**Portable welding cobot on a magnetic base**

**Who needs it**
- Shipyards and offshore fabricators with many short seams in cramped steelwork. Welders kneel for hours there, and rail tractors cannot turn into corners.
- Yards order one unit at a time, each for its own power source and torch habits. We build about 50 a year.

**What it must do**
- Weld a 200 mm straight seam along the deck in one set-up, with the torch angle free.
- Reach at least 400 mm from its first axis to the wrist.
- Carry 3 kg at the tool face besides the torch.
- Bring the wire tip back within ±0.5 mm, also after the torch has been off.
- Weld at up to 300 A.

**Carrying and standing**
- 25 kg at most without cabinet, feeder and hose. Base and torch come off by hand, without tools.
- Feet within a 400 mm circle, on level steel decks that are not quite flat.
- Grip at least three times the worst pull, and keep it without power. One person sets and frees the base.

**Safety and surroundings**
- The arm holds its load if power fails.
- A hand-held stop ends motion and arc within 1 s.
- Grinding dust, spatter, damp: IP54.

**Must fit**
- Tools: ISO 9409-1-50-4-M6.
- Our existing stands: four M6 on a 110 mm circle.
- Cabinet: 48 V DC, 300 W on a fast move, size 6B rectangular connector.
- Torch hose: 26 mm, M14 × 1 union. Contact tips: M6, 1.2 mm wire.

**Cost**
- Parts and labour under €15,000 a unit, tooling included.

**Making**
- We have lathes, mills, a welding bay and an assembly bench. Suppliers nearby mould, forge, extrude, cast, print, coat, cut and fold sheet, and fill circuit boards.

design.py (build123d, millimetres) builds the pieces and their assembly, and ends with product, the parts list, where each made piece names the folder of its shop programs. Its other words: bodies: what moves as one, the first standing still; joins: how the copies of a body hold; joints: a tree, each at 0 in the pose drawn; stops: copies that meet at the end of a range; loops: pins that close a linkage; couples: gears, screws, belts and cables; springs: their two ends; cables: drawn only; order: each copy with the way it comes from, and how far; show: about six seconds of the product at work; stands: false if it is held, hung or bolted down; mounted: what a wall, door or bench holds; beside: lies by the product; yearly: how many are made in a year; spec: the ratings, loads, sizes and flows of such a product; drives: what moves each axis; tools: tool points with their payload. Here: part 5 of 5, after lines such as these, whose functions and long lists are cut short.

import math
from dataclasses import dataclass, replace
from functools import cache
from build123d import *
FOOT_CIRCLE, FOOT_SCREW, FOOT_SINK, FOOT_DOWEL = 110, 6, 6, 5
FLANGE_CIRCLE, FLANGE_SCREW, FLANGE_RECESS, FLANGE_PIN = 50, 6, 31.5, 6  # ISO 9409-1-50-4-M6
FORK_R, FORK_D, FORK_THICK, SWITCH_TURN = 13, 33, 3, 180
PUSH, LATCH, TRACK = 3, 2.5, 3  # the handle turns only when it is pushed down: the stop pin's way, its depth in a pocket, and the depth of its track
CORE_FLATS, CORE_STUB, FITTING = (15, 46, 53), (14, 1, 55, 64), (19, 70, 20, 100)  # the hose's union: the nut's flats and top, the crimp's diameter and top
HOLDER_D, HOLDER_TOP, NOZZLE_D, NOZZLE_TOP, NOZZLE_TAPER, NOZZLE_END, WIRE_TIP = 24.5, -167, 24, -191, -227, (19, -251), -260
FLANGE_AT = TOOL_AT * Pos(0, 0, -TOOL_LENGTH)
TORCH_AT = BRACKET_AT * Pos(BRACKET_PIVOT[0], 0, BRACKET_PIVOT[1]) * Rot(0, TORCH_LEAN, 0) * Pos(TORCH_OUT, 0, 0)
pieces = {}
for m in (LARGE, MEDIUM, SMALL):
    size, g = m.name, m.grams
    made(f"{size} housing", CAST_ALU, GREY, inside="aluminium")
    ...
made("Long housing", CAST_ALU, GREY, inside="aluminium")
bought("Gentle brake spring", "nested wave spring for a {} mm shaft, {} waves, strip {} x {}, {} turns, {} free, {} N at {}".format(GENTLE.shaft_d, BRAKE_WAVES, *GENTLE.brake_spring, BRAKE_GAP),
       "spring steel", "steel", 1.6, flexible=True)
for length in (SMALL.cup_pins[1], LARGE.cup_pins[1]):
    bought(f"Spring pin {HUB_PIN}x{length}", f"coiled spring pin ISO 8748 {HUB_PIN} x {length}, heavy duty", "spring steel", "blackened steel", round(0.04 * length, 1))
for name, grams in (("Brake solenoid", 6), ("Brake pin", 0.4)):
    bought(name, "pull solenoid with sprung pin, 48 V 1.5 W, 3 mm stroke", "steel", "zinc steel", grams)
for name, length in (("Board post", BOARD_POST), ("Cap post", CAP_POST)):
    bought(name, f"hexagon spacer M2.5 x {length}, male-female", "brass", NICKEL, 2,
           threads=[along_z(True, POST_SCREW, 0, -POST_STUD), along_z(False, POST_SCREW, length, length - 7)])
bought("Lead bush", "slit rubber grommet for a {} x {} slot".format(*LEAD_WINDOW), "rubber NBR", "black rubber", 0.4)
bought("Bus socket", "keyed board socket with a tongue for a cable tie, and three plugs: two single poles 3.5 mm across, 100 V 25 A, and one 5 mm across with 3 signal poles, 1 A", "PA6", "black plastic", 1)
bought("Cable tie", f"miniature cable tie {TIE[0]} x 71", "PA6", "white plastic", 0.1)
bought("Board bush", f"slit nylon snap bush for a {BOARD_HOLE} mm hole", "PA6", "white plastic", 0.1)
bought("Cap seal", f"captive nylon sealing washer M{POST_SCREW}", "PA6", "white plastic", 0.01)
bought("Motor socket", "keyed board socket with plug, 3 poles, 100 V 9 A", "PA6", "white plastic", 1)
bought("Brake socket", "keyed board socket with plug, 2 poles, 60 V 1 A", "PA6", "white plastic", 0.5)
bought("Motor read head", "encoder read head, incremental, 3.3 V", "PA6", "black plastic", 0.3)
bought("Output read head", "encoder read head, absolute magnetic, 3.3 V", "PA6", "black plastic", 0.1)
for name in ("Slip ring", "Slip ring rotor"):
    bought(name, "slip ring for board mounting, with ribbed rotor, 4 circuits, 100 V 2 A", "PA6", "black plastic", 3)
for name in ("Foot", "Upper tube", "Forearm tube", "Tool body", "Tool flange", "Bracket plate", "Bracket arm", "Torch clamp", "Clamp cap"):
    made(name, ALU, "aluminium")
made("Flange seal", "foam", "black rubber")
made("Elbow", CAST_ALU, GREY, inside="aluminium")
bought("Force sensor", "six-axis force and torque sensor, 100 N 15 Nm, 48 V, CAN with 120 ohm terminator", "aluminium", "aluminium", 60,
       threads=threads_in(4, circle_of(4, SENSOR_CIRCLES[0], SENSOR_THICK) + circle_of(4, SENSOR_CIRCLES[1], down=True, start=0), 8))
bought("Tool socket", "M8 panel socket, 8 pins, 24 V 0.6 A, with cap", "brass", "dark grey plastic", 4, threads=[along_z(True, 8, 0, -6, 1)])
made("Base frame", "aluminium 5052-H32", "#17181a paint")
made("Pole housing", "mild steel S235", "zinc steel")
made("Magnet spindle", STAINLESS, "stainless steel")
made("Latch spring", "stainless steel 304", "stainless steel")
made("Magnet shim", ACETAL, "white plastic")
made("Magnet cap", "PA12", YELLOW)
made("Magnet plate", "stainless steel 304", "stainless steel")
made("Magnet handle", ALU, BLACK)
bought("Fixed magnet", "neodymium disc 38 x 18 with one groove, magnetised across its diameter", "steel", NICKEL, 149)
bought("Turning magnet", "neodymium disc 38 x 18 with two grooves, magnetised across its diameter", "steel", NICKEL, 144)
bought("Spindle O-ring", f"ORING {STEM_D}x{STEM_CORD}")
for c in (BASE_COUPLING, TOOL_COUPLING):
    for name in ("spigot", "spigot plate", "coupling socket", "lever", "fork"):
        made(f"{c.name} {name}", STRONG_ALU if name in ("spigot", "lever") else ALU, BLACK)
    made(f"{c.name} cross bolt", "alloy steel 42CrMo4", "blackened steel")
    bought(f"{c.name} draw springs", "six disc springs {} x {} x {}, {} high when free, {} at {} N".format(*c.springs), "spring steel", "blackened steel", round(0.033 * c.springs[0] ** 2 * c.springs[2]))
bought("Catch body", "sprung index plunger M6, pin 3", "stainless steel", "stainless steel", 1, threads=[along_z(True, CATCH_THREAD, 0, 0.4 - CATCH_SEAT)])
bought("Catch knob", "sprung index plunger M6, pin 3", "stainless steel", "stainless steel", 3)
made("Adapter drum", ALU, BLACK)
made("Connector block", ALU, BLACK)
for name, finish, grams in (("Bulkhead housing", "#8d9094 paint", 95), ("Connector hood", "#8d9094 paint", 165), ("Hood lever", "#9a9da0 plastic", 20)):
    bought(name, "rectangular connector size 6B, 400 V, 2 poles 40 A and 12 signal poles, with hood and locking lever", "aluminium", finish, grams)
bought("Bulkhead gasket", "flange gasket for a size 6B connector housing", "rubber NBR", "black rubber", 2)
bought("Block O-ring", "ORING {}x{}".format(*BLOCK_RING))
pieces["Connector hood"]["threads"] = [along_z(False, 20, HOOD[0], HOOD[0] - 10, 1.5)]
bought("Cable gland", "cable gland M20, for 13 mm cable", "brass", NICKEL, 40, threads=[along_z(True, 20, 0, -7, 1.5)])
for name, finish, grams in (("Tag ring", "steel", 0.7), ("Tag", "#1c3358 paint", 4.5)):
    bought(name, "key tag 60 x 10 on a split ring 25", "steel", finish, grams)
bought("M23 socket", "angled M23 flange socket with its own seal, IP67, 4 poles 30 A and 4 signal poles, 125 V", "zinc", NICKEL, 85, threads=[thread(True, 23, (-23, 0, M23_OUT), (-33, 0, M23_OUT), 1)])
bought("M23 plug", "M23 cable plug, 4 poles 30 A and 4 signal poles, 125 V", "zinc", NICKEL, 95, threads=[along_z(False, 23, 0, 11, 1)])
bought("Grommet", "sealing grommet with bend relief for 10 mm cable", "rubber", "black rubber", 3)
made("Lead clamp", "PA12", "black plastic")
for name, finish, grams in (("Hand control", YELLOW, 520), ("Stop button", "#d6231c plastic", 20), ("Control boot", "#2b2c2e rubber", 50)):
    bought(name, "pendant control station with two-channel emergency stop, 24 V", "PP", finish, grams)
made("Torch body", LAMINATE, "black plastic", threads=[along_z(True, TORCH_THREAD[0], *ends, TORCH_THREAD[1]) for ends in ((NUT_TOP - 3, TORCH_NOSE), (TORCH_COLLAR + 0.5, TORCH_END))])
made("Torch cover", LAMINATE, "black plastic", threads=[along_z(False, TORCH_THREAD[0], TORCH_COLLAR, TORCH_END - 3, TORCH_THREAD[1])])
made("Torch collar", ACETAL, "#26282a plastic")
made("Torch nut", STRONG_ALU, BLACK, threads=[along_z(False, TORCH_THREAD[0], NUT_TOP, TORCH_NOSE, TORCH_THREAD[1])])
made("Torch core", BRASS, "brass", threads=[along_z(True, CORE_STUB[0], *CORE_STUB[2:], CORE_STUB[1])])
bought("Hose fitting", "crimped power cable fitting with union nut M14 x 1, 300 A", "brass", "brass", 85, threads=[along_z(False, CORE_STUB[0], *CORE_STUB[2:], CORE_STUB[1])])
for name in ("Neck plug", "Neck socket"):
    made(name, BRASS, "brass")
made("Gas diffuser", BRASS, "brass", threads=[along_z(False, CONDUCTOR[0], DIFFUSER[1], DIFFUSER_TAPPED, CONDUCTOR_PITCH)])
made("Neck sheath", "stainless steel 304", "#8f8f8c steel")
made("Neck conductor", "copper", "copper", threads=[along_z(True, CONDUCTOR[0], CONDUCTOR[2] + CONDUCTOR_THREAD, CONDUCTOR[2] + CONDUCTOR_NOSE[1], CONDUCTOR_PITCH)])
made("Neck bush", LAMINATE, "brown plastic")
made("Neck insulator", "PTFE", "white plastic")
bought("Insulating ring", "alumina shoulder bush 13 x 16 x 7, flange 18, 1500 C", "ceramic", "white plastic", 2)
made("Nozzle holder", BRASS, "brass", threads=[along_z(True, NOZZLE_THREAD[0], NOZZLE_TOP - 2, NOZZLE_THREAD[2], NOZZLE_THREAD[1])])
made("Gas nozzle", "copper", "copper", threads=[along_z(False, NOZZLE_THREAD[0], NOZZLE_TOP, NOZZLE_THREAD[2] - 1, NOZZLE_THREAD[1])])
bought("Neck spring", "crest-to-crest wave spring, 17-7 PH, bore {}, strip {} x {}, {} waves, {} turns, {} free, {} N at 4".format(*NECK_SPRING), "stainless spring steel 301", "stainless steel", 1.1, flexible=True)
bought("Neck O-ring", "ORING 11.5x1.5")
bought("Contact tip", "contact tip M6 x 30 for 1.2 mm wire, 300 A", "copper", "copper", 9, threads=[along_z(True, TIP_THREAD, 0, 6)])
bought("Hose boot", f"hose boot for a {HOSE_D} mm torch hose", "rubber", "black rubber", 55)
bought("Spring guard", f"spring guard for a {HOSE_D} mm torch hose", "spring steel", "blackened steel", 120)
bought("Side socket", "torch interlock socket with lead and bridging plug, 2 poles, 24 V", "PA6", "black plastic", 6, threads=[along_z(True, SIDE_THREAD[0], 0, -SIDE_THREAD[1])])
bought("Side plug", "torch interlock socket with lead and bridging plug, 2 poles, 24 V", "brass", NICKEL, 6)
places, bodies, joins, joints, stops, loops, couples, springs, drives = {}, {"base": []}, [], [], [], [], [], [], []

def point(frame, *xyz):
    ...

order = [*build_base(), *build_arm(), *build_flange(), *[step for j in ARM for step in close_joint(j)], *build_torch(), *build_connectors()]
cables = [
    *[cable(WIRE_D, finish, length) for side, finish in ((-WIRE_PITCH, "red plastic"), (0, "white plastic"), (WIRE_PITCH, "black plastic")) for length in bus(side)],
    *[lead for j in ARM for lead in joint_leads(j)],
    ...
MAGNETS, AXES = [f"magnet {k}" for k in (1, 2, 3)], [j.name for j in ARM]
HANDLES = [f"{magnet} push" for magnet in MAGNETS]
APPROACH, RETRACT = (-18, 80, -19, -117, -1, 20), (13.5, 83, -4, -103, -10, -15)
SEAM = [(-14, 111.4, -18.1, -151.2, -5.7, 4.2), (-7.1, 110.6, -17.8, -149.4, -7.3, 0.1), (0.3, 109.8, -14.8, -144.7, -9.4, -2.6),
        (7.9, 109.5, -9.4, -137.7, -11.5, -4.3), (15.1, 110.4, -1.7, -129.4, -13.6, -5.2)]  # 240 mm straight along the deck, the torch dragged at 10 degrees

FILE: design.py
product = {
    "name": "Portable welding cobot on a magnetic base",
    "yearly": 50,
    "pieces": pieces,
    "bodies": bodies,
    "joins": joins,
    "joints": joints,
    "stops": stops,
    "loops": loops,
    "couples": couples,
    "springs": springs,
    "drives": drives,
    "tools": [{"on": "Tool flange-1", "at": point(FLANGE_AT), "payload_kg": 3}],
    "cables": cables,
    "order": order,
    "stands": False,
    "mounted": [f"Pole housing-{k}" for k in (1, 2, 3)],  # the magnets hold it to the steel deck
    "beside": ["Hand control-1", "Stop button-1", "Control boot-1"],
    "show": [{"move": dict.fromkeys(HANDLES, PUSH), "seconds": 0.1}, {"move": dict.fromkeys(MAGNETS, -SWITCH_TURN), "seconds": 0.4},
             {"move": dict.fromkeys(MAGNETS, 0), "seconds": 0.4}, {"move": dict.fromkeys(HANDLES, 0), "seconds": 0.1},
             {"move": dict(zip(AXES, APPROACH)), "seconds": 1.2}, {"move": dict(zip(AXES, SEAM[0])), "seconds": 0.5},
             *[{"move": dict(zip(AXES, station)), "seconds": 0.5, "steady": True} for station in SEAM[1:]],
             {"move": dict(zip(AXES, RETRACT)), "seconds": 0.5}, {"move": dict.fromkeys(AXES, 0), "seconds": 1.2}],
    "spec": {"grams": 21700, "volts": 48, "watts": 300, "ip": 54,
             "flows": [{"of": "shielding gas", "bar": 0.5, "in": point(TORCH_AT, 0, 0, FITTING[3] - 3), "out": point(TORCH_AT, 3, 0, NOZZLE_END[1] + 2), "bore": 1.5}],
             "mates": [["Foot-1", f"PCD {FOOT_CIRCLE}"], ["Tool flange-1", f"PCD {FLANGE_CIRCLE}"]]},
}
